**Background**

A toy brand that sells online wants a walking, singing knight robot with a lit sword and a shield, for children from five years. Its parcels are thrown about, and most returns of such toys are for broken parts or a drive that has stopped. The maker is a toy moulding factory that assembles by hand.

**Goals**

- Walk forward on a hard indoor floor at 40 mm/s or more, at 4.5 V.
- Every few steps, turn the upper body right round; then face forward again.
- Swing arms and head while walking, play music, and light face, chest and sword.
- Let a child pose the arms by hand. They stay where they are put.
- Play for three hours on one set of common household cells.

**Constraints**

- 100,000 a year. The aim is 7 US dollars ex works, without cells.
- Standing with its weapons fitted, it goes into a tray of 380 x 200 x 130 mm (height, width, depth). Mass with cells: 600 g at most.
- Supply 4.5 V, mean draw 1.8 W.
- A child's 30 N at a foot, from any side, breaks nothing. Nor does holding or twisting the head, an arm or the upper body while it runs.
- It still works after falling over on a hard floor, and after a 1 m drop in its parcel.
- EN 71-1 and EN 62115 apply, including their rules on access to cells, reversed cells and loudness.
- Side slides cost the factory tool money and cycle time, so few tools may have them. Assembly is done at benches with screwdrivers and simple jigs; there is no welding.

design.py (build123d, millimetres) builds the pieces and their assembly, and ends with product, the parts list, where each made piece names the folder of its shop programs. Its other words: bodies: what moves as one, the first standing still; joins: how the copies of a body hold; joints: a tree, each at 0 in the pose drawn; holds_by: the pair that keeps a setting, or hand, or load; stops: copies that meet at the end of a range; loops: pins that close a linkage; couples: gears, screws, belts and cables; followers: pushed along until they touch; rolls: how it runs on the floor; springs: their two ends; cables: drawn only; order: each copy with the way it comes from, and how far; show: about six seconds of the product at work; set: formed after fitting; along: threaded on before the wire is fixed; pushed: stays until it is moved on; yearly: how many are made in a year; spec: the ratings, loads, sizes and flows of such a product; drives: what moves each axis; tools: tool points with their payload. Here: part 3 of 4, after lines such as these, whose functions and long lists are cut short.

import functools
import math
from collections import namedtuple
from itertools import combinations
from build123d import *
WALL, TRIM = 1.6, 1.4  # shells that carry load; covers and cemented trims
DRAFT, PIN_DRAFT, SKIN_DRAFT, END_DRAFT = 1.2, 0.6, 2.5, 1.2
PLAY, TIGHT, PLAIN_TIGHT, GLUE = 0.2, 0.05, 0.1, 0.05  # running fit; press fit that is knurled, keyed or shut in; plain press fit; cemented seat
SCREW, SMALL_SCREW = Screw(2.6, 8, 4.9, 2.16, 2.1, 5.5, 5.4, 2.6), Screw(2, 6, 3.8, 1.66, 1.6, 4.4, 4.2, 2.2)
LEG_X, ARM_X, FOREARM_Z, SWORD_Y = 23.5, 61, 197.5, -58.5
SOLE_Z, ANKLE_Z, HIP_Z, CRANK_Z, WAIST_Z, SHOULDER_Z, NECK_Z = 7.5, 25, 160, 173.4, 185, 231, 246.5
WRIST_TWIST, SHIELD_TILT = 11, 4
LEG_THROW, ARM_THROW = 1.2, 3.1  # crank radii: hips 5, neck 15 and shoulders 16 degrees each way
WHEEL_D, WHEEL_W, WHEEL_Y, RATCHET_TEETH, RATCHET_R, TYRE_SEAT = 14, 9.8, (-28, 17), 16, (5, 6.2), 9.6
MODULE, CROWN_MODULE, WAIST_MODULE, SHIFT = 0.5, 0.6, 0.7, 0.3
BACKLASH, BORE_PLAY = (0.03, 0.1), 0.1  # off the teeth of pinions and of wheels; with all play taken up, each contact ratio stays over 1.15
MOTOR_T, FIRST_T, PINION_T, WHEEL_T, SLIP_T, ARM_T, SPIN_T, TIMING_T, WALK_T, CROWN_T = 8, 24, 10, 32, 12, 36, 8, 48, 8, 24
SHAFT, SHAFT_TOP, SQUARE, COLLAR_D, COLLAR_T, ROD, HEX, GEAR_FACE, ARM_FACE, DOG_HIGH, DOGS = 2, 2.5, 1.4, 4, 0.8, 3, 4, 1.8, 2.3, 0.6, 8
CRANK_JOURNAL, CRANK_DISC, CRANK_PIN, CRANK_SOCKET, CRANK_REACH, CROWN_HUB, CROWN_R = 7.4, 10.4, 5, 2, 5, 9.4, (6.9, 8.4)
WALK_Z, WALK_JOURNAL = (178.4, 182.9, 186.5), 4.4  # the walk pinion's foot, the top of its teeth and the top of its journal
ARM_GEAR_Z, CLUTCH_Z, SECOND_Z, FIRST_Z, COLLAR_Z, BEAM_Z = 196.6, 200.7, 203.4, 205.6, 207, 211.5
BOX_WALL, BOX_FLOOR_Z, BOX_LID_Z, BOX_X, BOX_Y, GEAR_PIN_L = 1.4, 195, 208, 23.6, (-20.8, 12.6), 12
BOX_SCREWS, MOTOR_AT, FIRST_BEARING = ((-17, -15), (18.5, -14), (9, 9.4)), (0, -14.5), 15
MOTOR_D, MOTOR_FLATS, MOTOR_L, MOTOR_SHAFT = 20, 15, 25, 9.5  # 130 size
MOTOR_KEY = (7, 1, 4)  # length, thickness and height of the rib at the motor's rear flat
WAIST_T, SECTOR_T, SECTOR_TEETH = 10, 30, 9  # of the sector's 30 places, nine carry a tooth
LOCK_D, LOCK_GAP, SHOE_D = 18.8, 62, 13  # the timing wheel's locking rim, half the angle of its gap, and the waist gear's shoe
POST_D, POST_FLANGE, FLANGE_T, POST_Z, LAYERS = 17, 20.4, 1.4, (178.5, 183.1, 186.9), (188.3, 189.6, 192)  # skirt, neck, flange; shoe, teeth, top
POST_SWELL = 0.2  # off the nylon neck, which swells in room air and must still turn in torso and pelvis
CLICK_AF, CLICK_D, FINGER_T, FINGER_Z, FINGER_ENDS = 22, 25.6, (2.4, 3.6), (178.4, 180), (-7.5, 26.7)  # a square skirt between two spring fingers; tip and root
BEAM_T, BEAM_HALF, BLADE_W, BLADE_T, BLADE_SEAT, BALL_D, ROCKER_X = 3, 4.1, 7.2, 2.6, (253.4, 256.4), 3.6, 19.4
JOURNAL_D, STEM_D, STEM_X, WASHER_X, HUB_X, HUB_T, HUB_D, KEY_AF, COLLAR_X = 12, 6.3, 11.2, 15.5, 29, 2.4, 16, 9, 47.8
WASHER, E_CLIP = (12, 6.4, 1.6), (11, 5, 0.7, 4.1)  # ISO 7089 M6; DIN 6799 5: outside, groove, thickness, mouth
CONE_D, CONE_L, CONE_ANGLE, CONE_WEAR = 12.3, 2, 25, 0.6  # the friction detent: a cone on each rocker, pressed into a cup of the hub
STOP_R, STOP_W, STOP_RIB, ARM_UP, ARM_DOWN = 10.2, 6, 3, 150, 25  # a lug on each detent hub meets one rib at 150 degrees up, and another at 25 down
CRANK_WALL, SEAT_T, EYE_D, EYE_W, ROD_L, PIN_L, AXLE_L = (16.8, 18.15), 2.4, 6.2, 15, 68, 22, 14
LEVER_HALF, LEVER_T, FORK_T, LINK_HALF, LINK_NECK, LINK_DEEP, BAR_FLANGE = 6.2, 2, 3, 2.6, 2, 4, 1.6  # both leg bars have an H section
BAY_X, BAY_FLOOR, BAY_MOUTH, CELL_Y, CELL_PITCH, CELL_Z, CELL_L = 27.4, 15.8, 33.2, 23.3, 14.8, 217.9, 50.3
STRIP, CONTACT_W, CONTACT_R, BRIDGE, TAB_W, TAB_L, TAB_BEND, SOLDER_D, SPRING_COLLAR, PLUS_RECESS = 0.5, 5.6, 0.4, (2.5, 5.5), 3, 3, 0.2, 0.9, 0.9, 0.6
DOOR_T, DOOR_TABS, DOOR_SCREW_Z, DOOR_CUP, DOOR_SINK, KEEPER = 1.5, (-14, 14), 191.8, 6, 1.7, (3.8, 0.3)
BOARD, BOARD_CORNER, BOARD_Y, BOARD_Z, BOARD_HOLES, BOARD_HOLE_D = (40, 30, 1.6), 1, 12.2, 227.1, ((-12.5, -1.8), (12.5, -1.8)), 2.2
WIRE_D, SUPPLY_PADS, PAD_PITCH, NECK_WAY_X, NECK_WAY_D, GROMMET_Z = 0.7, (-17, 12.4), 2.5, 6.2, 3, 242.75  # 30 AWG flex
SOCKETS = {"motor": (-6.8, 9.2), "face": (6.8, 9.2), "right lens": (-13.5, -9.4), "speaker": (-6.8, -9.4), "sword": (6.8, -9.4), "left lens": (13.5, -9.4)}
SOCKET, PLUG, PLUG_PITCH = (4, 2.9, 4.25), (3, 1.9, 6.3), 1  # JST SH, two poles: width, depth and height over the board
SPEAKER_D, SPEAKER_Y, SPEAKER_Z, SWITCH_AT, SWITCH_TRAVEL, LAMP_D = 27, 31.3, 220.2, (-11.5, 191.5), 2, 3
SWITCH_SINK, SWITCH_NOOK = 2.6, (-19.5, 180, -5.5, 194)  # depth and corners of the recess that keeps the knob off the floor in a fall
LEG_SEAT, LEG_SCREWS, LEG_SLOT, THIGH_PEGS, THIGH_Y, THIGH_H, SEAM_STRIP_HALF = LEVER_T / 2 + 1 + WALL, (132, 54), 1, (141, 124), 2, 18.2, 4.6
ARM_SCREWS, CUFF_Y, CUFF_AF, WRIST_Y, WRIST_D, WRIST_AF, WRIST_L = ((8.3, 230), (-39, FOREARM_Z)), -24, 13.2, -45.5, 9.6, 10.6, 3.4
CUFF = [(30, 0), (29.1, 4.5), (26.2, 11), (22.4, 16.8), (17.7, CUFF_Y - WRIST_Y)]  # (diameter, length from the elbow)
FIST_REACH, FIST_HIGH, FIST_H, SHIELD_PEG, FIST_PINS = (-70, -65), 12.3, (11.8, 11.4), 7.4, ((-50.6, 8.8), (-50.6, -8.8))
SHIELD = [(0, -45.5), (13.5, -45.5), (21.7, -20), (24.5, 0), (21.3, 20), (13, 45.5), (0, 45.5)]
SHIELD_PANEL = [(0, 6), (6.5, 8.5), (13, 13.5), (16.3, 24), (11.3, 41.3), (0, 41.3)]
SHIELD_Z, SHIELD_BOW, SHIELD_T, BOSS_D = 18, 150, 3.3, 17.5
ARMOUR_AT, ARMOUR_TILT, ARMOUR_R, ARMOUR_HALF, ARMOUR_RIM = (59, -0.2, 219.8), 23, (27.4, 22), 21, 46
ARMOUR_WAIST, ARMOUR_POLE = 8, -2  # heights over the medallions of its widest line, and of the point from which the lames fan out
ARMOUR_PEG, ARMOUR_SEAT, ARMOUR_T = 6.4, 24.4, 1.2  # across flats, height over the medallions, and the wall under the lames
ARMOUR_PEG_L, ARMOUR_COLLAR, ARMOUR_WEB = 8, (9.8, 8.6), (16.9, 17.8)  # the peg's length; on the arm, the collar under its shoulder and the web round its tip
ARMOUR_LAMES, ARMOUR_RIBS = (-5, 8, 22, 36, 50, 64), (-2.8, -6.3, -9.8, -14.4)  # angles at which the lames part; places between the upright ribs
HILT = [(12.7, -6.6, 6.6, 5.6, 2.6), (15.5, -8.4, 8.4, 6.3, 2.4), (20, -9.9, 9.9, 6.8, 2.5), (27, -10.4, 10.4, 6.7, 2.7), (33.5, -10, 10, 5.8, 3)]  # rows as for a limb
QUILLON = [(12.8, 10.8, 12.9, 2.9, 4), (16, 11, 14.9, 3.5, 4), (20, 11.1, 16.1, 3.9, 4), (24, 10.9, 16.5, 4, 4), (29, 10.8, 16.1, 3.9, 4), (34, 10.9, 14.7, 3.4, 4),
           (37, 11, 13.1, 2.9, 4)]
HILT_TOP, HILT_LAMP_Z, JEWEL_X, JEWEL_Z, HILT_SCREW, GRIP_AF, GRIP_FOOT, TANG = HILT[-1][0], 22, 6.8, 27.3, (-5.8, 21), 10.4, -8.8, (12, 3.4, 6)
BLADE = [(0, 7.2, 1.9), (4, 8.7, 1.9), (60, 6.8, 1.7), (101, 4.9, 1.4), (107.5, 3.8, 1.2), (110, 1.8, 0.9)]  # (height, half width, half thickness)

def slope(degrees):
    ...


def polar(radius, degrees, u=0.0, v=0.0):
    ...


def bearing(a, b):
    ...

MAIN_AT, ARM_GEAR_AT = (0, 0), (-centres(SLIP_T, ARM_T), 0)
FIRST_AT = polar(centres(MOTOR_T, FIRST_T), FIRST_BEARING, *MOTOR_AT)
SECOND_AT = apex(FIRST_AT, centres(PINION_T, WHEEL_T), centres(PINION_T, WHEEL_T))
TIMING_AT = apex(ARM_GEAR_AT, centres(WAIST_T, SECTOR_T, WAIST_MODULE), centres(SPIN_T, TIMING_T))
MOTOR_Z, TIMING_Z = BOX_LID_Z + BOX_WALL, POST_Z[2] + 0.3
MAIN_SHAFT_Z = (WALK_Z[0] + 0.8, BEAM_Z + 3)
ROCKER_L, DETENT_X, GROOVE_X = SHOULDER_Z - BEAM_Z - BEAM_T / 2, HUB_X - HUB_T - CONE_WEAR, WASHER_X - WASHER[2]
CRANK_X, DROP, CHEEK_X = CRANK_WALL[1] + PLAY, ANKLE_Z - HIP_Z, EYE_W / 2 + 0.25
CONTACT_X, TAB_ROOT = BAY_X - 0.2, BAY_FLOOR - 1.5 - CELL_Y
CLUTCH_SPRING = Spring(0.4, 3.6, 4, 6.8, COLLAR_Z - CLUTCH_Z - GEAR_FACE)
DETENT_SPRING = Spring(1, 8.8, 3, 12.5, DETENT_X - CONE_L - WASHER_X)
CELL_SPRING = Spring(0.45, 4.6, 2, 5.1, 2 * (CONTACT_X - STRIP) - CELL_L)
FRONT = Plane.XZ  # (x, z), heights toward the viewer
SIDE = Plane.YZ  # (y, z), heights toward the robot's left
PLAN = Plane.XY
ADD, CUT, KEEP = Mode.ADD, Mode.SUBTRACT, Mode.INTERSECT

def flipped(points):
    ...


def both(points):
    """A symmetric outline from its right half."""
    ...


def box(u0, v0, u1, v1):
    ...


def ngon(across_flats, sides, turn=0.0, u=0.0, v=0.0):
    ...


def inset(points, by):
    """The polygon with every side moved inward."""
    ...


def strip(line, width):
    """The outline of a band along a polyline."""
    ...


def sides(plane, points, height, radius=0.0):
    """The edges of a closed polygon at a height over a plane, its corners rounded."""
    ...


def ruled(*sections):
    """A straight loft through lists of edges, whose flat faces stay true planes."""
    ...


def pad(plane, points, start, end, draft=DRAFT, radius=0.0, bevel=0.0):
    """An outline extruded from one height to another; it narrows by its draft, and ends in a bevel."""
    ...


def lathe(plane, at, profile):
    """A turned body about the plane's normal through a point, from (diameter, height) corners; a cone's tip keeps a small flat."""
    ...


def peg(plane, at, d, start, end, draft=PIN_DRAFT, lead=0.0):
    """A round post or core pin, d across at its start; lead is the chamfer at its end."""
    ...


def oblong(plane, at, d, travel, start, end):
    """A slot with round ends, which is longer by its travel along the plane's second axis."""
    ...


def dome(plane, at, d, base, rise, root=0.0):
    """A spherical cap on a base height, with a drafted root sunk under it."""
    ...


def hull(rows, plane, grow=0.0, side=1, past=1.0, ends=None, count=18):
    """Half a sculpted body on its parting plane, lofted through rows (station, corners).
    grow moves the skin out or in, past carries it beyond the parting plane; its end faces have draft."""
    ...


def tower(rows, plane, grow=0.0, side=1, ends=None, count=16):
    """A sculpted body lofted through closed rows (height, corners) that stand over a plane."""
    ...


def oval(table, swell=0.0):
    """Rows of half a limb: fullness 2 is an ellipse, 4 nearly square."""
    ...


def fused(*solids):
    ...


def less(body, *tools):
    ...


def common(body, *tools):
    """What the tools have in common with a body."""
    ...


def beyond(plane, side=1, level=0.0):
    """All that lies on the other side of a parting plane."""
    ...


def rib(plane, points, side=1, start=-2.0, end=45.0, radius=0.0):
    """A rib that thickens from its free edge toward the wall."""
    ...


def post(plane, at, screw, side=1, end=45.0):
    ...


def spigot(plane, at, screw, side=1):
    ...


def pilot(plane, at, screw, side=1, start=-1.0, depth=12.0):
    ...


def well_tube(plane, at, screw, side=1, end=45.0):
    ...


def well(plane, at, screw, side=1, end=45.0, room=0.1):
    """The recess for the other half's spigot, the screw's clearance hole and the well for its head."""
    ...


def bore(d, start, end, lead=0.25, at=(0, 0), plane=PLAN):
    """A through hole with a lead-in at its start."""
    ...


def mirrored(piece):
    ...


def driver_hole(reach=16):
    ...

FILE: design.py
def cuff(inward=0.0):
    with BuildPart() as part:
        with BuildSketch(Plane.XY):
            with BuildLine():
                side = Spline([*((d / 2 - inward * (1 + y / 100), -y) for d, y in CUFF[:-1]), (CUFF[-1][0] / 2 - 0.35 * inward, inward - CUFF[-1][1])])
                Polyline(side @ 1, (0, (side @ 1).Y), (0, inward), ((side @ 0).X, inward), *([side @ 0] if inward else []))
            make_face()
        revolve(axis=Axis.Y)
    return part.part


def make_cuff():
    """Its side hole lets the driver reach the forearm's screw."""
    with BuildPart() as part:
        add(cuff())
        add(cuff(WALL), mode=CUT)
        add([pad(FRONT, ngon(CUFF_AF + PLAY, 6, 30), 15, 25, 0), driver_hole()], mode=CUT)
    return part.part


@functools.cache
def palm(side, reach, inward=0.0):
    """A clenched hand, whose front swells in four fingers; inward gives the smooth room in it."""
    def row(z, by, groove=0.0):
        rear, front, high = WRIST_Y - 0.2 - 1.2 * by - inward, reach + by + inward + groove, FIST_H[side < 0] - by - inward
        ahead = 0.6 * inward  # the room stays clear of the grooves
        return z, ((rear, 0, 9), (rear - 0.5, 0.6 * high, 9), (0.75 * rear + 0.25 * front, high, 9), ((rear + front) / 2, high - 0.1 - 0.6 * groove, 0),
                   (0.2 * rear + 0.8 * front, high - 0.3 - groove - ahead, 0),
                   (front + 1.1 + ahead, 0.72 * (high - groove - ahead), 0), (front + 0.3 + ahead, 0.35 * high, 0), (front + ahead, 0, 9))
    top, finger = FIST_HIGH - inward, FIST_HIGH / 2 - 0.3
    ripple = [(k * finger / 2, 0.25 * (abs(k) == 3), 1.1 * (k % 2 == 0)) for k in range(-3, 4)] if not inward else [(-6.5, 0), (6.5, 0)]
    return hull((row(-top, 2.8), row(1.3 - top, 1.1), *(row(*r) for r in ripple), row(top - 1.3, 1.1), row(top, 2.8)), SIDE, 0, side, 1 + inward,
                count=14 if inward else 36)


SHIELD_PLACE = Pos(0, FIST_REACH[1] - 1, 0) * Rot(X=-SHIELD_TILT)


def shield_peg(wider=0.0):
    return pad(FRONT, ngon(SHIELD_PEG + wider, 6, 30), 0, -9 - 10 * wider, PIN_DRAFT, bevel=0.5)


def wrist_seat(twist):
    """A hexagon that sets the fist's turn on the wrist; the two corners that lie off the seam are opened toward it, for draft."""
    corners = []
    for k, (x, z) in enumerate(ngon(WRIST_AF + GLUE, 6, 90 + twist)):
        corners += [(-0.1 * x, 1.01 * z), (x, z)] if twist and k % 3 == 0 else [(x, z)]
    return pad(FRONT, corners, 44, WRIST_L + 0.2 - WRIST_Y, 0)


def fist_notches(hand):
    """The wrist's seat, and the hexagon socket for the sword's grip or the shield's peg."""
    socket = pad(PLAN, ngon(GRIP_AF + GLUE, 6, 30, 0, SWORD_Y), GRIP_FOOT - 0.2, 14, 0) if hand > 0 else shield_peg(GLUE).moved(SHIELD_PLACE)
    return [wrist_seat(WRIST_TWIST * (hand > 0)), socket]


def fist_half(hand, side):
    """hand 1 holds the sword, -1 the shield; the inner half carries the thumb."""
    reach, high = FIST_REACH[hand < 0], FIST_H[side < 0]
    thumb = [(reach + 4.5, 4.5), (reach + 13, 1), (reach + 15.5, 4.5), (reach + 13, 9.6), (reach + 4.5, 9.6)]
    with BuildPart() as part:
        # Fingers, with a crease across their knuckles
        add(palm(side, reach))
        add(pad(SIDE, strip([(0.4 * WRIST_Y + 0.6 * reach, s * FIST_HIGH) for s in (1, -1)], 1.6), side * (high + 0.3), side * (high - 0.65), 30), mode=CUT)
        if side < 0:
            add(pad(SIDE, thumb, -7, -high - 1, 4, 2.5, 1.2))
        add(beyond(SIDE, side), mode=CUT)
        # In the hollow: a thick seat for the wrist, webs that seat the grip or the peg, and two pins between the halves
        webs = [box(reach - 2, z, SWORD_Y + 7.5, z + 1.4) for z in (GRIP_FOOT + 0.4, 7.2)] if hand > 0 else [box(reach + 5.9, -14, reach + 7.1, 14)]
        inside = [rib(SIDE, outline, side, -4, 14) for outline in (*webs, box(WRIST_Y - WRIST_L + 0.3, -14, WRIST_Y + 1, 14))]
        add(less(palm(side, reach, TRIM), *inside, *[peg(SIDE, at, 4.6, -4 * side, 14 * side, -PIN_DRAFT) for at in FIST_PINS]), mode=CUT)
        add(fist_notches(hand), mode=CUT)
        if side > 0:
            add([peg(SIDE, at, 1.8, 0.5, -2, 0, 0.3) for at in FIST_PINS])
        else:
            add([peg(SIDE, at, 1.8 + GLUE, 0.5, -2.6, 0) for at in FIST_PINS], mode=CUT)
    return part.part


def make_left_fist_outer():
    return fist_half(1, 1)


def make_left_fist_inner():
    return fist_half(1, -1)


def make_right_fist_outer():
    return mirrored(fist_half(-1, 1))


def make_right_fist_inner():
    return mirrored(fist_half(-1, -1))


@functools.cache
def hilt(side, grow=0.0):
    return hull(oval(HILT), SIDE, grow, side, past=1 - grow, count=10)


def hilt_room(side, inward=TRIM):
    return fused(hilt(side, -inward), pad(PLAN, ngon(GRIP_AF - 2.8 * inward, 6, 30), GRIP_FOOT - 1, 17, 0))


def lead_way():
    """The lamp's leads enter the grip opposite the wrist."""
    return peg(FRONT, (0, 0.5), 3.4, -2, -8, 0)


def tang_slot(wider=0.05):
    return pad(PLAN, box(-TANG[1] / 2 - wider, -TANG[0] / 2 - wider, TANG[1] / 2 + wider, TANG[0] / 2 + wider), HILT_TOP - 3, HILT_TOP + 1, 0)


def hilt_half(side):
    tab, spine = [(14, 21.2), (17, 21), (17.2, 24.6), (14, 24.6)], [(13, 26), (17.4, 26), (17, 30), (15.6, 34.2), (13.9, 36.6), (12, 36.6)]
    web, quillon = box(8.8, 22, 13.4, 32.6), hull(oval(QUILLON), SIDE, 0, side, 1.5, count=12)
    with BuildPart() as part:
        # A rounded body with a raised collar, and two lines under the jewel
        add(hilt(side))
        add(common(hilt(side, 0.7), pad(SIDE, box(-10.2, 28, 10.2, HILT_TOP - 0.35), -2 * side, 9 * side)))
        lines = [strip([(s * 2.2, 21.6), (s * 6.4, 15.4)], 0.9) for s in (1, -1) if s > 0 or side > 0]
        add(less(fused(*[pad(SIDE, p, side * 8, side * 3, 1) for p in lines]), hilt(side, -0.35)), mode=CUT)
        # The hexagon grip ends inside the fist, and a lug keeps it there
        add([pad(SIDE, box(-2.4, 8.9, 2.4, 10.5), side * 4, side * (GRIP_AF / 2 + 1.1)),
             common(pad(PLAN, ngon(GRIP_AF, 6, 30), GRIP_FOOT, 16, 0), pad(SIDE, box(-0.54 * GRIP_AF, -20, 0.54 * GRIP_AF, 20), 0, side * 8))])
        # Two curved guards, which hang free under their webs and have a spine and a tab on their backs, and the jewel's collar
        add([quillon, quillon.mirror(FRONT)])
        add([*[pad(SIDE, q, -side, side * h, 2, bevel=0.6) for p, h in ((tab, 2.7), (spine, 2.5), (web, 2.4)) for q in (p, flipped(p))],
             peg(SIDE, (0, JEWEL_Z), 11.4, side * 3, side * (JEWEL_X + 1.4), 6)])
        add(beyond(SIDE, side), mode=CUT)
        # Hollowed round the screw, the lamp's shelf and two jaws that grip the tang
        jaws = [rib(SIDE, box(s * 4.7, HILT_TOP - TANG[2], s * 6.3, HILT_TOP), side, TANG[1] / 2 + 0.05, 8) for s in (1, -1)]
        add(less(hilt_room(side), *jaws, (post if side > 0 else well_tube)(SIDE, HILT_SCREW, SMALL_SCREW, side, 8),
                 rib(SIDE, box(-12, HILT_SCREW[1] - 2, HILT_SCREW[0], HILT_SCREW[1] + 2), side, end=8),
                 rib(SIDE, box(-4, HILT_LAMP_Z + 1, 10, HILT_LAMP_Z + 2.2), side, end=8)), mode=CUT)
        add([tang_slot(), lead_way(), peg(PLAN, (0, 0), LAMP_D + GLUE, HILT_LAMP_Z, HILT_LAMP_Z + 3, 0), peg(SIDE, (0, JEWEL_Z), 8.6 + GLUE, side * JEWEL_X, side * 9, 0),
             peg(SIDE, (0, JEWEL_Z), 4, side * 3, side * 7, 0)], mode=CUT)
        if side > 0:
            add(spigot(SIDE, HILT_SCREW, SMALL_SCREW))
        add(pilot(SIDE, HILT_SCREW, SMALL_SCREW, depth=4.4) if side > 0 else well(SIDE, HILT_SCREW, SMALL_SCREW, -1, 9), mode=CUT)
    return part.part


def make_hilt_outer():
    return hilt_half(1)


def make_hilt_inner():
    return hilt_half(-1)


def make_jewel():
    with BuildPart() as part:
        add([peg(PLAN, (0, 0), 8.6, 0, 1.4, 0), dome(PLAN, (0, 0), 8.6, 1.4, 1.6)])
    return part.part


def make_blade():
    section = lambda w, t: [(0.45, -w), (t, -0.3 * w), (t, 0.3 * w), (0.45, w), (-0.45, w), (-t, 0.3 * w), (-t, -0.3 * w), (-0.45, -w)]
    (z0, w0, t0), (z1, w1, t1) = BLADE[1], BLADE[3]
    with BuildPart() as part:
        add(ruled(*[sides(PLAN, section(w, t), z) for z, w, t in BLADE]))
        # The hilt shuts on a T-shaped tang
        add(pad(SIDE, both([(TANG[0] / 2 + 1.6, -TANG[2]), (TANG[0] / 2 + 1.6, -TRIM - 0.2), (TANG[0] / 2, -TRIM - 0.2), (TANG[0] / 2, 0.5)]), -TANG[1] / 2,
                TANG[1] / 2, 0))
        # Flame barbs along both bevels
        sizes = [(z, w0 + (w1 - w0) * (z - z0) / (z1 - z0), t0 + (t1 - t0) * (z - z0) / (z1 - z0)) for z in range(9, 94, 7)]
        add([pad(SIDE, [(s * 0.36 * w, z), (s * 0.72 * w, z + 2.6), (s * 0.66 * w, z + 4.6), (s * 0.36 * w, z + 1.9)], -t + 0.15, t - 0.15, 0) for z, w,
             t in sizes for s in (1, -1)])
    return part.part


def shield_face(ahead):
    """All that lies behind the shield's bowed face, moved ahead so far."""
    return peg(PLAN, (0, SHIELD_BOW - 2.9), 2 * (SHIELD_BOW + ahead), -60, 90, 0)


def on_shield(points):
    return [(x, SHIELD_Z + z) for x, z in points]


def make_shield():
    """Drawn about its peg."""
    outline, lugs = on_shield(both(SHIELD)), [on_shield(box(s * 19.8, t * 7.5, s * 25.6, t * 18.5)) for s in (1, -1) for t in (1, -1)]
    panels = [on_shield([(x, t * z) for x, z in both(SHIELD_PANEL)]) for t in (1, -1)]
    with BuildPart() as part:
        # Bowed plate, four lugs and the collar of the boss
        add(common(shield_face(0), pad(FRONT, outline, -3.2, 5, 2, 3)))
        add(common(shield_face(1.2), *[pad(FRONT, p, -3.2, 5, 2, 2) for p in lugs], peg(FRONT, (0, SHIELD_Z), BOSS_D + 2, 0, 5, 3)))
        add(shield_face(-SHIELD_T), mode=CUT)
        # Two sunk panels and the seat of the boss
        add([less(fused(*[pad(FRONT, p, 0, 5, -DRAFT) for p in panels]), shield_face(-0.5), peg(FRONT, (0, SHIELD_Z), BOSS_D + 3.4, -1, 6, 0)),
             peg(FRONT, (0, SHIELD_Z), BOSS_D + GLUE, 2.7, 6, 0)], mode=CUT)
        # Hollow back and cored peg
        add(common(shield_face(-1.8), pad(FRONT, inset(outline, WALL), -3, 5, 2, 2)), mode=CUT)
        add([peg(FRONT, (0, 0), SHIELD_PEG + 2.6, -0.5, 1.5, -3), shield_peg()])
        add(peg(FRONT, (0, 0), SHIELD_PEG - 2.8, -10, 1), mode=CUT)
    return part.part


def make_shield_boss():
    with BuildPart() as part:
        add([peg(PLAN, (0, 0), BOSS_D, 0, 1.6, 0), dome(PLAN, (0, 0), BOSS_D - 2.4, 1.6, 3.8)])
        add(dome(PLAN, (0, 0), BOSS_D - 4.4, 0, 3.7, 1), mode=CUT)
    return part.part


@functools.cache
def armour(grow=0.0, ribbed=False):
    """A dome about the axis of its medallions: lames that fan out and curl under at the rim, a smooth panel, and upright ribs toward the neck."""
    (wide, high), lift = ARMOUR_R, ARMOUR_WAIST - ARMOUR_POLE
    top = lift + high
    def on_dome(angle, swell):
        full = 1 + 0.04 * math.sin(math.radians(2 * angle)) ** 2
        x, z = polar(full, angle)
        return (wide + swell) * x, lift + (high + swell) * z
    if ribbed:
        rim = [on_dome(*p) for p in ((-45, -1), (-26, -0.2), (-17, 0.1), (-11, 0.2), (-6.2, -0.3))]
        fan = [*rim, *(on_dome(*p) for a, b in zip(ARMOUR_LAMES, ARMOUR_LAMES[1:])
                                      for p in ((a, -0.5), (a + 1, 0.9), (a + 3.5, 1), ((a + b) / 2 + 1.5, 0.6), (b - 1, -0.3)))]
        ribs = [(x, top + h + 0.35 * k) for k, (a, b) in enumerate(zip(ARMOUR_RIBS, ARMOUR_RIBS[1:]))
                for x, h in ((a + 0.3, -0.1), (a, 0.1), (a - 0.4, 1.5), ((a + b) / 2, 1.8), (b + 0.9, 1.4))]
        fan += [on_dome(*p) for p in ((ARMOUR_LAMES[-1], -0.5), (ARMOUR_LAMES[-1] + 1, 0.6), (ARMOUR_LAMES[-1] + 4, 0.7), (78, 0.4))]
    else:
        fan = [(26.6, -6), (26.4, 0), (26.2, 8), (26, 16), *(on_dome(a, -0.3) for a in (30, 42, 54, 66, 78))]
        ribs = [(x, top - 0.2) for x in (-3, -8, -13)]
    def row(y, size):
        scaled = [(size * x, size * z) for x, z in fan] + [(x * (0.8 + 0.2 * size), size * z) for x, z in (*ribs, (-19, top), (-24, top - 4))]
        return y, tuple((x, z + ARMOUR_POLE, 0) for x, z in (*scaled, (-24, -4), (-16, -12), (0, -12)))
    half = [(-ARMOUR_HALF, 0.26), (0.8 - ARMOUR_HALF, 0.47), (-18.2, 0.68), (-14.5, 0.85), (-8.5, 0.965)]
    return tower(tuple(row(y, size) for y, size in [*half, (0, 1), *flipped(half)]), FRONT, grow, count=19)


ARMOUR_SIDE, MEDALLION_Y = ARMOUR_RIM - ARMOUR_AT[0], ARMOUR_HALF - ARMOUR_T + 0.1


def under_armour(half=MEDALLION_Y):
    """What lies under the rim, which rises outward, and toward the torso."""
    return pad(FRONT, [(-60, -60), (60, -60), (60, 8.4), (0, -3.6), (-5, -3.6), (ARMOUR_SIDE + 1.8, 2.4), (ARMOUR_SIDE - 0.5, 38), (-60, 38)], -half, half, 0)


def make_shoulder_armour():
    at = (ARM_X - ARMOUR_AT[0], 0)
    with BuildPart() as part:
        add(armour(0, True))
        # Hollowed round a cored hexagon peg
        add([less(armour(-ARMOUR_T), peg(PLAN, at, ARMOUR_PEG + 1.6, ARMOUR_SEAT, 36, -PIN_DRAFT)), under_armour(30)], mode=CUT)
        add(pad(PLAN, ngon(ARMOUR_PEG, 6, 30, *at), ARMOUR_SEAT, ARMOUR_SEAT - ARMOUR_PEG_L, PIN_DRAFT, bevel=0.3))
        add(peg(PLAN, at, ARMOUR_PEG - 2.2, ARMOUR_SEAT - ARMOUR_PEG_L - 1, ARMOUR_SEAT + 2.5), mode=CUT)
        # A slotted medallion at the front and at the back
        add([lathe(FRONT, (0, 0), [(13.4, s * MEDALLION_Y), (13, s * (ARMOUR_HALF + 0.6)), (9.8, s * (ARMOUR_HALF + 0.8)),
                                   (9.4, s * (ARMOUR_HALF + 1.5))]) for s in (1, -1)])
        add([pad(FRONT, strip([polar(5, 205), polar(5, 25)], 1.1), s * (ARMOUR_HALF + 2), s * (ARMOUR_HALF + 0.9), 4) for s in (1, -1)], mode=CUT)
    return part.part


# ---------------------------------------------------------------- drive
def tooth_angle(count, shift, r, module):
    """Half the angle that an involute tooth spans at this radius, in radians."""
    pitch = module * count / 2
    roll = math.sqrt(max((r / pitch / math.cos(math.radians(20))) ** 2 - 1, 0))
    thick = module * (math.pi / 2 + 2 * shift * slope(20)) - BACKLASH[shift < 0]
    return thick / 2 / pitch + slope(20) - math.radians(20) - roll + math.atan(roll)


def teeth(count, shift, start, end, module=MODULE):
    """An involute spur gear with full tips, round roots and a tooth on +x."""
    pitch = module * count / 2
    root, tip = pitch - module * (1.25 - shift), pitch + module * (1 + shift)
    low = max(pitch * math.cos(math.radians(20)), root + module / 4)
    flank, edges = [low, (2 * low + tip) / 3, tip], []
    for k in range(count):
        at = lambda r, way, step=0: (*polar(r, 360 * (k + step) / count + way * math.degrees(tooth_angle(count, shift, r, module))), start)
        edges += [Edge.make_three_point_arc(*(at(r, -1) for r in flank)), Edge.make_line(at(tip, -1), at(tip, 1)),
                  Edge.make_three_point_arc(*(at(r, 1) for r in flank[::-1])), Edge.make_three_point_arc(at(low, 1), at(root, 0, 0.5), at(low, -1, 1))]
    return Solid.extrude(Face(Wire(edges)), (0, 0, end - start))


def dogs(inner, outer, base, rise, turn=0.0):
    """Face teeth of a slip clutch, with flanks at 45 degrees."""
    wide = 2 * inner * math.sin(math.pi / DOGS / 2) + abs(rise) - 0.1
    flank = [(-wide / 2, base), (wide / 2, base), (wide / 2 - abs(rise), base + rise), (abs(rise) - wide / 2, base + rise)]
    return [pad(SIDE, flank, inner, outer, 0).rotate(Axis.Z, turn + 360 * k / DOGS) for k in range(DOGS)]


def make_motor_pinion():
    with BuildPart() as part:
        add(teeth(MOTOR_T, SHIFT, 0, 3.6))
        add(bore(SHAFT - TIGHT, 3.6, 0, 0.2), mode=CUT)
    return part.part


def cluster(count, pinion):
    with BuildPart() as part:
        add(teeth(count, -SHIFT, 0, GEAR_FACE))
        add(teeth(PINION_T, SHIFT, -pinion, 0))
        add(peg(PLAN, (0, 0), 4, GEAR_FACE, GEAR_FACE + 0.3))
        add(bore(SHAFT + BORE_PLAY, -pinion, GEAR_FACE + 0.3), mode=CUT)
    return part.part


def make_first_gear():
    return cluster(FIRST_T, FIRST_Z - SECOND_Z + 0.2)


def make_second_gear():
    return cluster(WHEEL_T, SECOND_Z - CLUTCH_Z + 0.2)


def make_clutch_gear():
    with BuildPart() as part:
        add(teeth(WHEEL_T, -SHIFT, 0, GEAR_FACE))
        add(dogs(3.6, 5, 0, -DOG_HIGH, 180 / DOGS))
        add(bore(SHAFT_TOP + BORE_PLAY, GEAR_FACE, 0, 0.15), mode=CUT)
    return part.part


def make_clutch_hub():
    """Pressed onto the knurl up to the shaft's shoulder, which sets the spring's length."""
    plate, foot = -DOG_HIGH - 1, BOX_FLOOR_Z + BOX_WALL + 0.1 - CLUTCH_Z
    with BuildPart() as part:
        add(peg(PLAN, (0, 0), 10.6, plate, -DOG_HIGH))
        add(teeth(SLIP_T, SHIFT, foot, plate))
        add(dogs(3.6, 5, -DOG_HIGH, DOG_HIGH))
        add(bore(SHAFT - TIGHT, -DOG_HIGH, foot, 0.1), mode=CUT)
    return part.part


def make_walk_pinion():
    """Runs in the waist gear, slips onto the main shaft's square, and is kept there by the crown gear's hub under it."""
    top, end = (z - WALK_Z[0] for z in WALK_Z[1:])
    with BuildPart() as part:
        add(teeth(WALK_T, SHIFT, 0, top, CROWN_MODULE))
        add(peg(PLAN, (0, 0), WALK_JOURNAL, top, end, 0, 0.3))
        add([pad(PLAN, ngon(SQUARE + 0.04, 4, 45), -1, end, 0), lathe(PLAN, (0, 0), [(SQUARE - 0.2, end - 0.6), (SQUARE + 1, end)])], mode=CUT)
    return part.part


def make_arm_gear():
    """Wheel, crank spindle and the timing wheel's pinion in one."""
    floor, lid, foot = BOX_FLOOR_Z - ARM_GEAR_Z, BOX_LID_Z + BOX_WALL + 0.1 - ARM_GEAR_Z, LAYERS[2] - ARM_GEAR_Z
    with BuildPart() as part:
        add(teeth(ARM_T, -SHIFT, 0, ARM_FACE))
        add(peg(PLAN, (0, 0), 5.6, 0, floor, 0))
        add(teeth(SPIN_T, SHIFT, foot, floor))
        add(peg(PLAN, (0, 0), 4.2, ARM_FACE, lid))
        add(pad(PLAN, ngon(2.6, 4, 45), lid, lid + 1.7, 0, bevel=0.25))
        add(peg(PLAN, (0, 0), 1.1, foot, 1), mode=CUT)
    return part.part


def make_timing_wheel():
    """Its toothed sector spins the torso once; for the rest of its turn the rim runs in the waist gear's shoe and keeps the torso facing forward."""
    shoe, sector, ring_foot, top = (z - TIMING_Z for z in (*(z + 0.15 for z in LAYERS), BOX_FLOOR_Z - 0.15))
    wedge = lambda half, low, high: pad(PLAN, [(0, 0), polar(20, -half), (30, 0), polar(20, half)], low, high, 0)
    with BuildPart() as part:
        # Ring of teeth, sector, and locking rim with its gap
        add([teeth(TIMING_T, -SHIFT, ring_foot, top), peg(PLAN, (0, 0), LOCK_D, shoe, ring_foot, 0)])
        add(common(teeth(SECTOR_T, -SHIFT, sector, ring_foot, WAIST_MODULE), wedge(180 * SECTOR_TEETH / SECTOR_T, 0, top)))
        add(less(wedge(LOCK_GAP, 0, sector), peg(PLAN, (0, 0), 2 * math.hypot(*TIMING_AT) - SHOE_D - 1, -1, top, 0)), mode=CUT)
        # Cored round a hub, whose foot rests on the torso's floor
        add(peg(PLAN, (0, 0), LOCK_D - 3, top, shoe + 2.6), mode=CUT)
        add(lathe(PLAN, (0, 0), [(4, 0), (4.2, shoe), (5, shoe + 1), (4.8, top)]))
        add(bore(SHAFT + BORE_PLAY, top, 0), mode=CUT)
    return part.part


def make_arm_crank():
    with BuildPart() as part:
        add(peg(PLAN, (0, 0), 10.4, 0, 1.8))
        add(peg(PLAN, (ARM_THROW, 0), BALL_D, 1.8, 4.7, 0, 0.3))
        add(pad(PLAN, ngon(2.6 - TIGHT, 4, 45), -1, 1.8, 0), mode=CUT)
    return part.part


def make_beam():
    """The crank rocks it; its slots swing both arms and its blade turns the head.
    The blade is a torsion spring: a forced head winds it by 33 degrees at most, with 0.1 N m and 20 MPa, before the neck's lug meets the chest."""
    reach, top = ROCKER_X + 5, BLADE_SEAT[1] - BEAM_Z
    with BuildPart() as part:
        add(pad(PLAN, box(-reach, -BEAM_HALF, reach, BEAM_HALF), 0, BEAM_T, radius=3))
        add(peg(PLAN, (0, 0), 5.6, BEAM_T, 5.5))
        add(pad(PLAN, box(-BLADE_W / 2, -BLADE_T / 2, BLADE_W / 2, BLADE_T / 2), BEAM_T, top, PIN_DRAFT, bevel=0.4))
        add([pad(PLAN, box(a, -(BALL_D + PLAY) / 2, b, (BALL_D + PLAY) / 2), -1, BEAM_T + 1, 0, 1.6) for a,
             b in ((1.8 - reach, -6.4), (ROCKER_X - 3.2, reach - 1.8))], mode=CUT)
        add(lathe(PLAN, (0, 0), [(SHAFT_TOP + 0.8, 0), (SHAFT_TOP + 0.15, 0.3), (SHAFT_TOP + 0.15, 3.8)]), mode=CUT)
    return part.part


def cone(h):
    """A (diameter, height) station of the friction cone, counted from the rocker's face."""
    return CONE_D - 2 * (h + CONE_L) * slope(CONE_ANGLE), h


def make_rocker():
    """Its skirt meets the washer before a pulled arm can draw the hub off its hexagon."""
    face, skirt = DETENT_X - ROCKER_X, WASHER_X + 1.5 - ROCKER_X
    with BuildPart() as part:
        add(pad(PLAN, both([(1.1, 1 - ROCKER_L), (1.1, 3.6 - ROCKER_L), (5, 0)]), -1.1, 1.1, 0))
        add(lathe(PLAN, (0, 0), [(CONE_D + 0.1, skirt), (CONE_D + 0.1, 1.1), *[(d, face + h) for d, h in (cone(-CONE_L), cone(0))]]))
        add(Solid.make_sphere(BALL_D / 2, Plane((0, -ROCKER_L, 0), z_dir=(0, -1, 0))))
        add(lathe(PLAN, (0, 0), [(9.45, skirt), (9.3, face - CONE_L), (STEM_D + PLAY, face - CONE_L), (STEM_D + PLAY, face + 1)]), mode=CUT)
    return part.part


def make_detent_hub():
    """Its lug keeps a forced arm from winding up the sword's leads, and the shield from coming down on the hips."""
    with BuildPart() as part:
        add(lathe(PLAN, (0, 0), [(HUB_D - 1.4, 0.2 - CONE_L), (HUB_D, CONE_WEAR), (HUB_D, HUB_X - DETENT_X)]))
        add(pad(PLAN, box(HUB_D / 2 - 1.5, -STOP_W / 2, math.sqrt(STOP_R**2 - STOP_W**2 / 4), STOP_W / 2), CONE_WEAR, HUB_X - DETENT_X, PIN_DRAFT, 0.3))
        add([lathe(PLAN, (0, 0), [cone(-CONE_L), cone(CONE_WEAR)]), pad(PLAN, ngon(KEY_AF - TIGHT, 6), -1, 5, 0)], mode=CUT)
    return part.part


def make_waist_gear():
    """Stands in the pelvis, held by its square skirt; the torso turns on its neck, and the timing wheel walks round its teeth."""
    skirt, neck_foot, flange, shoe, sector, top = (z - WAIST_Z for z in (*POST_Z, *LAYERS))
    square = lambda by, low, high: common(pad(PLAN, ngon(CLICK_AF - 2 * by, 4, 45), high, low, PIN_DRAFT * (-1 if by else 1)),
                                          peg(PLAN, (0, 0), CLICK_D - 2 * by, high, low, PIN_DRAFT * (-1 if by else 1)))
    with BuildPart() as part:
        add([square(0, skirt, neck_foot), peg(PLAN, (0, 0), POST_D - POST_SWELL, neck_foot, flange, 0), peg(PLAN, (0, 0), POST_FLANGE, flange, shoe)])
        # The shoe is hollowed to the timing wheel's rim, and a gap of the teeth faces the same way
        add(less(peg(PLAN, (0, 0), SHOE_D, shoe, sector, 0), peg(PLAN, TIMING_AT, LOCK_D + PLAY, flange, top, 0)))
        add(teeth(WAIST_T, SHIFT, sector, top, WAIST_MODULE).rotate(Axis.Z, bearing(MAIN_AT, TIMING_AT) + 180 / WAIST_T))
        # Hollowed round the bearing of the walk pinion
        add([square(FLANGE_T, skirt - 1, neck_foot - FLANGE_T), peg(PLAN, (0, 0), POST_D - 3, skirt, flange)], mode=CUT)
        add(peg(PLAN, (0, 0), WALK_JOURNAL + 2.8, flange, WALK_Z[1] + 0.15 - WAIST_Z))
        add([bore(WALK_JOURNAL + BORE_PLAY, WALK_Z[1] + 0.15 - WAIST_Z, flange - 1), bore(SHAFT + BORE_PLAY, top, flange)], mode=CUT)
    return part.part


def crown_section(r, tip, root):
    """A crown tooth at this radius: the rack that meshes with the walk pinion at the speed that the crown has there."""
    rolling, base = r * WALK_T / CROWN_T, CROWN_MODULE * WALK_T / 2 * math.cos(math.radians(20))
    lean = math.sqrt((rolling / base) ** 2 - 1)
    half = rolling * (math.pi / WALK_T - tooth_angle(WALK_T, SHIFT, rolling, CROWN_MODULE)) - BACKLASH[1] / 2
    return sides(SIDE, both([(half - lean * (rolling - tip), tip), (half + lean * (root - 0.2 - rolling), root - 0.2), (half + lean * (root - 0.2 - rolling), root)]), r)

def make_crown_gear():
    """Drawn about its own axis, with heights from the pinion's axis. It is pressed on up to the left crank, and its hub reaches over that journal to the pelvis wall, which takes the thrust."""
    tip, root = (CROWN_MODULE * (WALK_T / 2 + SHIFT + k) for k in (-0.9, 1.25))
    end, shoulder, foot = CRANK_WALL[0] - 0.15, CRANK_X - CRANK_REACH, -1.5
    tooth = ruled(*[crown_section(r, tip, root) for r in (CROWN_R[0], sum(CROWN_R) / 2, CROWN_R[1])])
    with BuildPart() as part:
        add(peg(PLAN, (0, 0), 2 * CROWN_R[1] + 0.4, root, root + 1.5))
        add([tooth.rotate(Axis.Z, 360 * k / CROWN_T) for k in range(CROWN_T)])
        add([peg(PLAN, (0, 0), CROWN_HUB, root + 1, to, 0.5) for to in (foot, end)])
        add([pad(PLAN, ngon(HEX - TIGHT, 6), foot, root + 3, 0), lathe(PLAN, (0, 0), [(HEX + 1.2, foot), (HEX - 0.4, foot + 0.8)]),
             lathe(PLAN, (0, 0), [(HEX + 1.4, root + 3), (HEX + 1.6, shoulder), (CRANK_JOURNAL + 0.2, shoulder), (CRANK_JOURNAL + 0.3, end)])], mode=CUT)
    return part.part


def make_leg_crank():
    """Pressed home in a jig that holds the two pins 180 degrees apart."""
    face = LEG_X - FORK_T / 2 - 0.4 - CRANK_X
    with BuildPart() as part:
        add(lathe(PLAN, (0, 0), [(CRANK_JOURNAL - 0.6, -CRANK_REACH), (CRANK_JOURNAL, 0.3 - CRANK_REACH), (CRANK_JOURNAL, 0), (CRANK_DISC, 0), (CRANK_DISC, face)]))
        add(peg(PLAN, (0, LEG_THROW), CRANK_PIN, face, face + FORK_T + 0.9, 0, 0.3))
        add(peg(PLAN, (0, LEG_THROW), 1.8, face + FORK_T + 1, face + 0.3), mode=CUT)
        add([pad(PLAN, ngon(HEX - TIGHT, 6), -CRANK_REACH, CRANK_SOCKET, 0), lathe(PLAN, (0, 0), [(HEX + 1.2, -CRANK_REACH), (HEX - 0.4, 0.8 - CRANK_REACH)])], mode=CUT)
    return part.part


def make_crank_shaft():
    with BuildPart() as part:
        add(pad(PLAN, ngon(HEX, 6), -CRANK_X - CRANK_SOCKET, CRANK_X + CRANK_SOCKET, 0))
    return part.part


def make_main_shaft():
    """Square for the walk pinion, one knurl and a shoulder for the clutch hub, and a collar for the spring; no bore passes over the knurl but the clutch gear's, which is wider."""
    square, shoulder, collar, length = (z - MAIN_SHAFT_Z[0] for z in (WALK_Z[2], CLUTCH_Z - DOG_HIGH, COLLAR_Z, MAIN_SHAFT_Z[1]))
    with BuildPart() as part:
        add(lathe(PLAN, (0, 0), [(SHAFT, square), (SHAFT, shoulder), (SHAFT_TOP, shoulder), (SHAFT_TOP, collar), (COLLAR_D, collar), (COLLAR_D, collar + COLLAR_T),
                                 (SHAFT_TOP, collar + COLLAR_T), (SHAFT_TOP, length - 0.3), (SHAFT_TOP - 0.4, length)]))
        add(pad(PLAN, ngon(SQUARE, 4, 45), 0, square, 0))
    return part.part


def eye(v, d, wide, land):
    """A bore with a lead-in at both mouths; beyond its land it is relieved."""
    half = [(d, land / 2 - 0.25), (d + 0.5, land / 2), (d + 0.7, wide / 2 + 0.25)]
    return lathe(PLAN, (0, v), [*((across, -h) for across, h in half[::-1]), *half])


def bar(outline, pocket, deep, wide, land, more=(), openings=()):
    """A leg bar of H section along y, with eyes at the hip (0) and the ankle; deep is half the height of its flanges at each."""
    with BuildPart() as part:
        add([pad(PLAN, both(outline), 0, way * max(deep), PIN_DRAFT, 2) for way in (1, -1)])
        add(pad(SIDE, [(v, way * h) for way in (1, -1) for v, h in list(zip((0, DROP), deep))[::way]], -10, 10, 0), mode=KEEP)
        add([pad(PLAN, both(pocket), way * LEVER_T / 2, way * wide, -PIN_DRAFT, 0.8) for way in (1, -1)], mode=CUT)
        add([*[peg(PLAN, (0, v), EYE_D, 0, way * wide / 2) for v in (0, DROP) for way in (1, -1)], *more])
        add([eye(0, ROD + BORE_PLAY, wide, land), eye(DROP, ROD - 0.04, wide, land), *openings], mode=CUT)
    return part.part


def make_leg_lever():
    """A hand's 30 N at the foot asks 40 MPa of it sideways, and 50 of its fork fore and aft."""
    low, top = (CRANK_Z - HIP_Z + way * (LEG_THROW + CRANK_PIN / 2 + 0.4) for way in (-1, 1))
    fork = [pad(PLAN, both([(LEVER_HALF - 0.5, -11), (LEVER_HALF, 0), (LEVER_HALF, top - 2), (4.5, top + 2.4)]), 0, way * FORK_T / 2, DRAFT, 2) for way in (1, -1)]
    slot = pad(PLAN, box(-(CRANK_PIN + PLAY) / 2, low, (CRANK_PIN + PLAY) / 2, top), -3, 3, 0, 2.3)
    # The upper spigot locates the shells; the lower one has a slot, for the shrinkage of both mouldings
    upper, lower = (z - HIP_Z for z in LEG_SCREWS)
    holes = [peg(PLAN, (0, upper), SCREW.boss + 0.1, -3, 3, 0), oblong(PLAN, (0, lower), SCREW.boss + 0.2, LEG_SLOT, -3, 3)]
    inner = LEVER_HALF - BAR_FLANGE - 0.2
    return bar([(2.9, DROP - 2), (3.2, DROP + 9), (LEVER_HALF, DROP + 22), (LEVER_HALF, -7), (2.6, 2)],
               [(1.2, DROP + 3.6), (1.5, DROP + 9.2), (inner, DROP + 22.2), (inner, -7.4), (2.4, -2.6)], (EYE_W / 2 - 0.1, 3), EYE_W, EYE_W, fork, [slot, *holes])


def make_level_link():
    """It narrows where it leaves the thigh, and buckles at 90 N; a hand's 30 N at the sole asks 55 of it."""
    inner = LINK_HALF - BAR_FLANGE
    return bar([(LINK_HALF, DROP - 1), (LINK_HALF, -30), (LINK_NECK, -20), (LINK_NECK, 1)], [(inner, DROP + 3.6), (inner, -30), (0.7, -20), (0.7, -3.6)],
               (LINK_DEEP, LINK_DEEP - 0.6), EYE_W - 0.2, 6.2)


def make_wheel():
    """Ratchet between two tyre seats: the steep flanks meet the foot's catch when it rolls back."""
    root, tip = RATCHET_R
    saw = [polar(r, 5.5 + 360 * (k + step) / RATCHET_TEETH) for k in range(RATCHET_TEETH) for r, step in ((root, 0), (tip, 0), (tip, 0.14))]
    with BuildPart() as part:
        add(pad(PLAN, saw, -1.6, 1.6, 0))
        add([peg(PLAN, (0, 0), TYRE_SEAT, s * 1.6, s * 4.5, 0, 0.3) for s in (1, -1)])
        add([peg(PLAN, (0, 0), TYRE_SEAT - 2.6, s * 4.6, s * 0.9) for s in (1, -1)], mode=CUT)
        add([peg(PLAN, (0, 0), 4.3, 0, s * WHEEL_W / 2) for s in (1, -1)])
        add(bore(SHAFT - TIGHT, WHEEL_W / 2, -WHEEL_W / 2), mode=CUT)
    return part.part


def make_tyre():
    with BuildPart() as part:
        add(lathe(PLAN, (0, 0), [(WHEEL_D - 0.8, 0), (WHEEL_D, 0.4), (WHEEL_D, 2.3), (WHEEL_D - 0.8, 2.7)]))
        add(peg(PLAN, (0, 0), 0.97 * TYRE_SEAT, -1, 4, 0), mode=CUT)
    return part.part


def box_outline():
    return both([(BOX_X - 4, BOX_Y[0]), (BOX_X, BOX_Y[0] + 4), (BOX_X, BOX_Y[1] - 5), (BOX_X - 5, BOX_Y[1])])


def make_gearbox():
    floor, seam = BOX_FLOOR_Z + BOX_WALL, PLAN.offset(BOX_LID_Z)
    stands = ((FIRST_AT, SECOND_Z - 0.3), (SECOND_AT, CLUTCH_Z - 0.3))
    with BuildPart() as part:
        add(pad(PLAN, box_outline(), BOX_LID_Z, BOX_FLOOR_Z, PIN_DRAFT, 2))
        add(pad(PLAN, inset(box_outline(), BOX_WALL), BOX_LID_Z, floor, PIN_DRAFT, 0.8), mode=CUT)
        add([*[peg(PLAN, at, 3.7, top, floor - 0.1, -0.55) for at, top in stands],
             *[peg(PLAN, at, SMALL_SCREW.boss, BOX_LID_Z, floor - 0.1, -PIN_DRAFT) for at in BOX_SCREWS],
             peg(PLAN, ARM_GEAR_AT, 7.6, floor - 0.1, ARM_GEAR_Z - 0.1), peg(PLAN, TIMING_AT, 4.4, TIMING_Z + GEAR_PIN_L + 1.3, floor - 0.1, -PIN_DRAFT)])
        add([*[bore(SHAFT - 0.02, top, floor + 2, at=at) for at, top in stands], *[pilot(seam, at, SMALL_SCREW, -1, 0, 10) for at in BOX_SCREWS],
             bore(SHAFT - 0.02, BOX_FLOOR_Z, TIMING_Z + GEAR_PIN_L - 0.8, at=TIMING_AT),
             bore(SHAFT + BORE_PLAY, floor, BOX_FLOOR_Z, 0.15), bore(5.6 + BORE_PLAY, ARM_GEAR_Z - 0.1, BOX_FLOOR_Z, 0.15, ARM_GEAR_AT)], mode=CUT)
    return part.part


def make_gearbox_lid():
    """Carries the motor in a cradle, and the beam on a boss."""
    y, spacer = MOTOR_AT[1], SECOND_Z + GEAR_FACE + 0.5
    flat, (long, thick, high) = y + MOTOR_FLATS / 2 + PLAY, MOTOR_KEY
    side_lugs = [box(s * (BOX_X - BOX_WALL - 1.3), -8, s * (BOX_X - BOX_WALL - 0.1), 4) for s in (1, -1)]
    end_lugs = [box(-10, end - s * (BOX_WALL + 0.1), -6, end - s * (BOX_WALL + 1.3)) for s, end in zip((-1, 1), BOX_Y)]
    can = lathe(PLAN, MOTOR_AT, [(MOTOR_D - TIGHT, MOTOR_Z), (MOTOR_D - TIGHT, MOTOR_Z + 2.8), (MOTOR_D + 0.4, MOTOR_Z + 7.2)])
    with BuildPart() as part:
        add(pad(PLAN, box_outline(), BOX_LID_Z, MOTOR_Z, DRAFT, 2))
        # Lugs that find the box's walls
        add([pad(PLAN, lug, BOX_LID_Z, BOX_LID_Z - 1.2, 3) for lug in side_lugs + end_lugs])
        # The cradle grips the round sides of the motor, and a rib at its flat keeps it from turning
        add([less(pad(PLAN, box(s * 7, y - 6, s * 11.4, y + 6), MOTOR_Z, MOTOR_Z + 7, PIN_DRAFT, 1), can) for s in (1, -1)])
        add(pad(PLAN, box(-long / 2, flat, long / 2, flat + thick), MOTOR_Z, MOTOR_Z + high, PIN_DRAFT))
        # Boss under the beam; cap and spacer at the second gear's pin
        add([peg(PLAN, MAIN_AT, 5.6, MOTOR_Z, BEAM_Z - 0.1), peg(PLAN, SECOND_AT, 4.4, MOTOR_Z, MOTOR_Z + 1.1), peg(PLAN, SECOND_AT, 3.7, BOX_LID_Z, spacer)])
        # Bores for the motor's nose, the main shaft, the arm gear and both pins
        add([bore(6.1, MOTOR_Z, BOX_LID_Z, 0.15, MOTOR_AT), bore(SHAFT_TOP + BORE_PLAY, BOX_LID_Z, BEAM_Z), bore(4.1, BOX_LID_Z, MOTOR_Z, 0.2, ARM_GEAR_AT),
             bore(SHAFT + 0.05, BOX_LID_Z, MOTOR_Z, 0.2, FIRST_AT), bore(SHAFT + 0.05, spacer, MOTOR_Z - 0.9, 0.2, SECOND_AT)], mode=CUT)
        add([peg(PLAN, at, SMALL_SCREW.d + 0.3, BOX_LID_Z - 1, MOTOR_Z + 1, 0) for at in BOX_SCREWS], mode=CUT)
    return part.part


def contact(cells, tab=TAB_L + math.pi / 2 * STRIP * 0.7):
    """The flat outline: a plate behind each cell, with a tab through the bay's floor, and a bridge that passes over the plus plate's shoulder."""
    half, low, outline = CONTACT_W / 2, BAY_FLOOR - CELL_Y + 0.6, []
    for k in range(cells):
        u = (k - (cells - 1) / 2) * CELL_PITCH
        leg = [(half, BRIDGE[0]), (half, low), (TAB_W / 2, low), (TAB_W / 2, TAB_ROOT - tab)]
        outline += [(u + du, v) for du, v in (*flipped(leg[::-1])[k == 0:], *leg[::-1][: 3 if k == cells - 1 else 4])]
    return [*outline, (outline[-1][0], BRIDGE[1]), (outline[0][0], BRIDGE[1])]


COLLAR_HOLE = CELL_SPRING.outer - 2 * CELL_SPRING.wire + TIGHT - STRIP
SOLDER_EYE = (0, TAB_ROOT - TAB_L + 0.2)


def contact_plate(cells, spring_at=None, bent=True):
    """The cell lies on its +z side. Its spring is crimped on a collar, and its tabs are bent over behind the floor once it is in."""
    tabs, arc = [(k - (cells - 1) / 2) * CELL_PITCH for k in range(cells)], math.pi / 2 * (TAB_BEND + STRIP / 2)
    with BuildPart() as part:
        with BuildSketch() as blank:
            Polygon(*contact(cells), align=None)
            fillet(blank.vertices(), CONTACT_R)
            if cells == 1:
                with Locations(SOLDER_EYE):
                    Circle(SOLDER_D / 2, mode=CUT)
        extrude(amount=STRIP)
        if spring_at is not None:
            add(peg(PLAN, (spring_at, 0), COLLAR_HOLE + STRIP, STRIP, STRIP + SPRING_COLLAR, 0))
            add(peg(PLAN, (spring_at, 0), COLLAR_HOLE, -1, 3, 0), mode=CUT)
        if bent:
            root, hinge_line = FRONT.offset(-TAB_ROOT), Axis((0, TAB_ROOT, STRIP + TAB_BEND), (-1, 0, 0))
            ends = less(part.part, beyond(root, 1, arc)).solids()
            add(beyond(root), mode=KEEP)
            add([Solid.revolve(Face(Wire(sides(root, box(u - TAB_W / 2, 0, u + TAB_W / 2, STRIP), 0))), 90, hinge_line) for u in tabs])
            add([end.translate((0, arc, 0)).rotate(hinge_line, 90) for end in ends])
    return part.part


def make_end_contact():
    return contact_plate(1)


def make_spring_contact():
    return contact_plate(1, 0)


def make_left_bridge_contact():
    return contact_plate(2, -CELL_PITCH / 2)


def make_right_bridge_contact():
    return contact_plate(2, CELL_PITCH / 2)


def coil(spring):
    with BuildPart() as part:
        with BuildSketch():
            Circle(spring.outer / 2)
            Circle(spring.outer / 2 - spring.wire, mode=CUT)
        extrude(amount=spring.fitted)
    return part.part


def make_clutch_spring():
    return coil(CLUTCH_SPRING)


def make_detent_spring():
    return coil(DETENT_SPRING)


def make_cell_spring():
    return coil(CELL_SPRING)


def make_board():
    with BuildPart() as part:
        with BuildSketch():
            RectangleRounded(*BOARD[:2], BOARD_CORNER)
            with Locations(*BOARD_HOLES):
                Circle(BOARD_HOLE_D / 2, mode=CUT)
        extrude(amount=BOARD[2])
    return part.part


# ---------------------------------------------------------------- bought parts
def turned(*profile):
    with BuildPart() as part:
        add(lathe(PLAN, (0, 0), profile))
    return part.part


def tapping_screw(screw):
    d, tip = screw.d, 0.8 * screw.d - screw.length
    with BuildPart() as part:
        add(lathe(PLAN, (0, 0), [(0.2 * d, -screw.length), (d, tip), (d, 0), (screw.head, 0), (screw.head, 0.58 * screw.high),
                                 (0.68 * screw.head, screw.high)]))
        add([pad(PLAN, box(-a * d, -b * d, a * d, b * d), screw.high + 0.1, 0.45 * screw.high, 0) for a, b in ((0.5, 0.1), (0.1, 0.5))], mode=CUT)
    return part.part


def dowel(d, length):
    return turned((0.8 * d, 0), (d, 0.1 * d), (d, length - 0.1 * d), (0.8 * d, length))


def ring(outer, inner, thick):
    with BuildPart() as part:
        Cylinder(outer / 2, thick, align=(Align.CENTER, Align.CENTER, Align.MIN))
        Hole(inner / 2)
    return part.part


def make_motor():
    """130-size can with its end bell, two solder tags and 6 mm nose."""
    with BuildPart() as part:
        add(peg(PLAN, (0, 0), MOTOR_D, 0, -MOTOR_L, 0))
        Box(30, MOTOR_FLATS, 80, mode=KEEP)
        add([peg(PLAN, (0, 0), 10, -MOTOR_L, -MOTOR_L - 2, 0), peg(PLAN, (0, 0), 6, 0, 1.6, 0),
             *[pad(PLAN, box(s * 7, -1, s * 7.3, 1), -MOTOR_L, -MOTOR_L - 2, 0) for s in (1, -1)]])
        add(peg(PLAN, (0, 0), SHAFT + 0.06, 2, 1 - MOTOR_L, 0), mode=CUT)
    return part.part


def make_motor_shaft():
    return dowel(SHAFT, MOTOR_L - 1.05 + MOTOR_SHAFT)


def make_capacitor():
    with BuildPart() as part:
        add(lathe(FRONT, (0, 3), [(3.5, -1), (4.6, -0.4), (4.6, 0.4), (3.5, 1)]))
        add([pad(FRONT, strip([(s * 1, 2), (s * 2.5, 0.5), (s * 7, 0.5)], 0.4), -0.2, 0.2, 0) for s in (1, -1)])
    return part.part


def make_lamp():
    with BuildPart() as part:
        add([lathe(PLAN, (0, 0), [(3.8, 0), (3.8, 1), (LAMP_D, 1), (LAMP_D, 3.7)]), dome(PLAN, (0, 0), LAMP_D, 3.7, 1.45),
             *[pad(PLAN, box(s * 1, -0.25, s * 1.5, 0.25), 0, -4, 0) for s in (1, -1)]])
    return part.part


def make_speaker():
    with BuildPart() as part:
        add(lathe(PLAN, (0, 0), [(SPEAKER_D, 0), (SPEAKER_D, 2.4), (16, 3), (16, 5)]))
        add(lathe(PLAN, (0, 0), [(SPEAKER_D - 3, 0), (10, 1.4)]), mode=CUT)
        add([pad(PLAN, box(s * 2, 9.3, s * 4, 11.3), 2, 3.3, 0) for s in (1, -1)])
    return part.part


def make_switch():
    """SS12D00 slide switch; its face is at z = 0."""
    with BuildPart() as part:
        add([pad(PLAN, box(-4.4, -2, 4.4, 2), 0, -4, 0), *[pad(PLAN, box(x - 0.3, -0.15, x + 0.3, 0.15), -4, -7, 0) for x in (-2.5, 0, 2.5)]])
        add([pad(PLAN, box(-1 - SWITCH_TRAVEL / 2, -1.05, 1 + SWITCH_TRAVEL / 2, 1.05), 1, -0.5, 0),
             pad(PLAN, box(-2.5 - SWITCH_TRAVEL / 2, -1.55, 2.5 + SWITCH_TRAVEL / 2, 1.55), -0.45, -2.55, 0)], mode=CUT)
    return part.part


def make_switch_knob():
    with BuildPart() as part:
        add([pad(PLAN, box(-2.5, -1.5, 2.5, 1.5), -2.5, -0.5, 0), pad(PLAN, box(-1, -1, 1, 1), -0.5, 4, 0)])
    return part.part


def make_screw():
    return tapping_screw(SCREW)


def make_small_screw():
    return tapping_screw(SMALL_SCREW)


def make_hip_rod():
    return dowel(ROD, ROD_L)


def make_ankle_pin():
    return dowel(ROD, PIN_L)


def make_axle():
    return dowel(SHAFT, AXLE_L)


def make_gear_pin():
    return dowel(SHAFT, GEAR_PIN_L)


def make_washer():
    return ring(*WASHER)


def make_e_clip():
    outside, groove, thick, mouth = E_CLIP
    with BuildPart() as part:
        add(ring(outside, groove, thick))
        add(pad(PLAN, box(0, -mouth / 2, outside, mouth / 2), -1, 2, 0), mode=CUT)
    return part.part


def make_grommet():
    """Its groove takes the floor of the neck."""
    with BuildPart() as part:
        add(lathe(PLAN, (0, 0), [(3.8, -1.2), (4.4, -0.6), (4.4, 0), (NECK_WAY_D, 0), (NECK_WAY_D, 2), (4.4, 2), (4.4, 2.6), (3.8, 3.2)]))
        add(peg(PLAN, (0, 0), 1.5, -2, 4, 0), mode=CUT)
    return part.part


def plug_outline(wider=0.0):
    """The rib on one face lets the plug in one way round only."""
    w, d = PLUG[0] / 2 + wider, PLUG[1] / 2 + wider
    return both([(w, -d), (w, d - 0.4), (0.5 + wider, d - 0.4), (0.5 + wider, d)])


def make_socket():
    with BuildPart() as part:
        Box(*SOCKET, align=(Align.CENTER, Align.CENTER, Align.MIN))
        add(pad(PLAN, plug_outline(), 1.3, SOCKET[2], 0), mode=CUT)
    return part.part


def make_plug():
    with BuildPart() as part:
        add(pad(PLAN, plug_outline(), 1.3, PLUG[2], 0))
        add(pad(PLAN, box(-SOCKET[0] / 2, -PLUG[1] / 2, SOCKET[0] / 2, PLUG[1] / 2 - 0.4), PLUG[2] - 0.9, PLUG[2], 0))
    return part.part


def make_screw_keeper():
    return ring(KEEPER[0], SMALL_SCREW.d - TIGHT, KEEPER[1])


def make_cell():
    """IEC R6."""
    return turned((13.5, 0), (14.3, 0.5), (14.3, 48.6), (13.5, 49.1), (5.1, 49.1), (5.1, CELL_L))


def meshing(driver_at, driver_t, driver_turn, at, count):
    """The turn of a gear that puts one of its gaps on the driver's tooth."""
    way = bearing(driver_at, at)
    return way + 180 + 180 / count + (way - driver_turn) * driver_t / count


# ---------------------------------------------------------------- assembly
def across(x, y, z, hand=1):
    """A place whose z axis points to the robot's left (or right), with y up."""
    return Plane((x, y, z), x_dir=(0, hand, 0), z_dir=(hand, 0, 0)).location


def facing(x, y, z, way=-1):
    """A place whose z axis points forward (or back), with y up."""
    return Plane((x, y, z), x_dir=(-way, 0, 0), z_dir=(0, way, 0)).location


def bay_end(hand, row):
    """The place of a contact on the left (or right) wall of the bay, so many cells over its middle."""
    return Plane((hand * CONTACT_X, CELL_Y, CELL_Z + row * CELL_PITCH), x_dir=(0, 0, hand), z_dir=(-hand, 0, 0)).location


HANDS = (1, -1)
LEFT_LEG, RIGHT_LEG, LEFT_ARM, RIGHT_ARM = Pos(X=LEG_X), Pos(X=-LEG_X), Pos(X=ARM_X), Pos(X=-ARM_X)
LEFT_FIST, RIGHT_FIST = Pos(ARM_X, 0, FOREARM_Z) * Rot(Y=WRIST_TWIST), Pos(-ARM_X, 0, FOREARM_Z)
SWORD, SHIELD_ON = LEFT_FIST * Pos(Y=SWORD_Y), RIGHT_FIST * SHIELD_PLACE
WHEELS = [(hand * LEG_X, y, WHEEL_D / 2) for hand in HANDS for y in WHEEL_Y]
BOARD_PLACE = facing(0, BOARD_Y, BOARD_Z)
SOCKET_PLACES = {name: BOARD_PLACE * Pos(*at, BOARD[2]) for name, at in SOCKETS.items()}
SWITCH_PLACE = facing(SWITCH_AT[0], BAY_MOUTH - SWITCH_SINK - WALL, SWITCH_AT[1], 1)
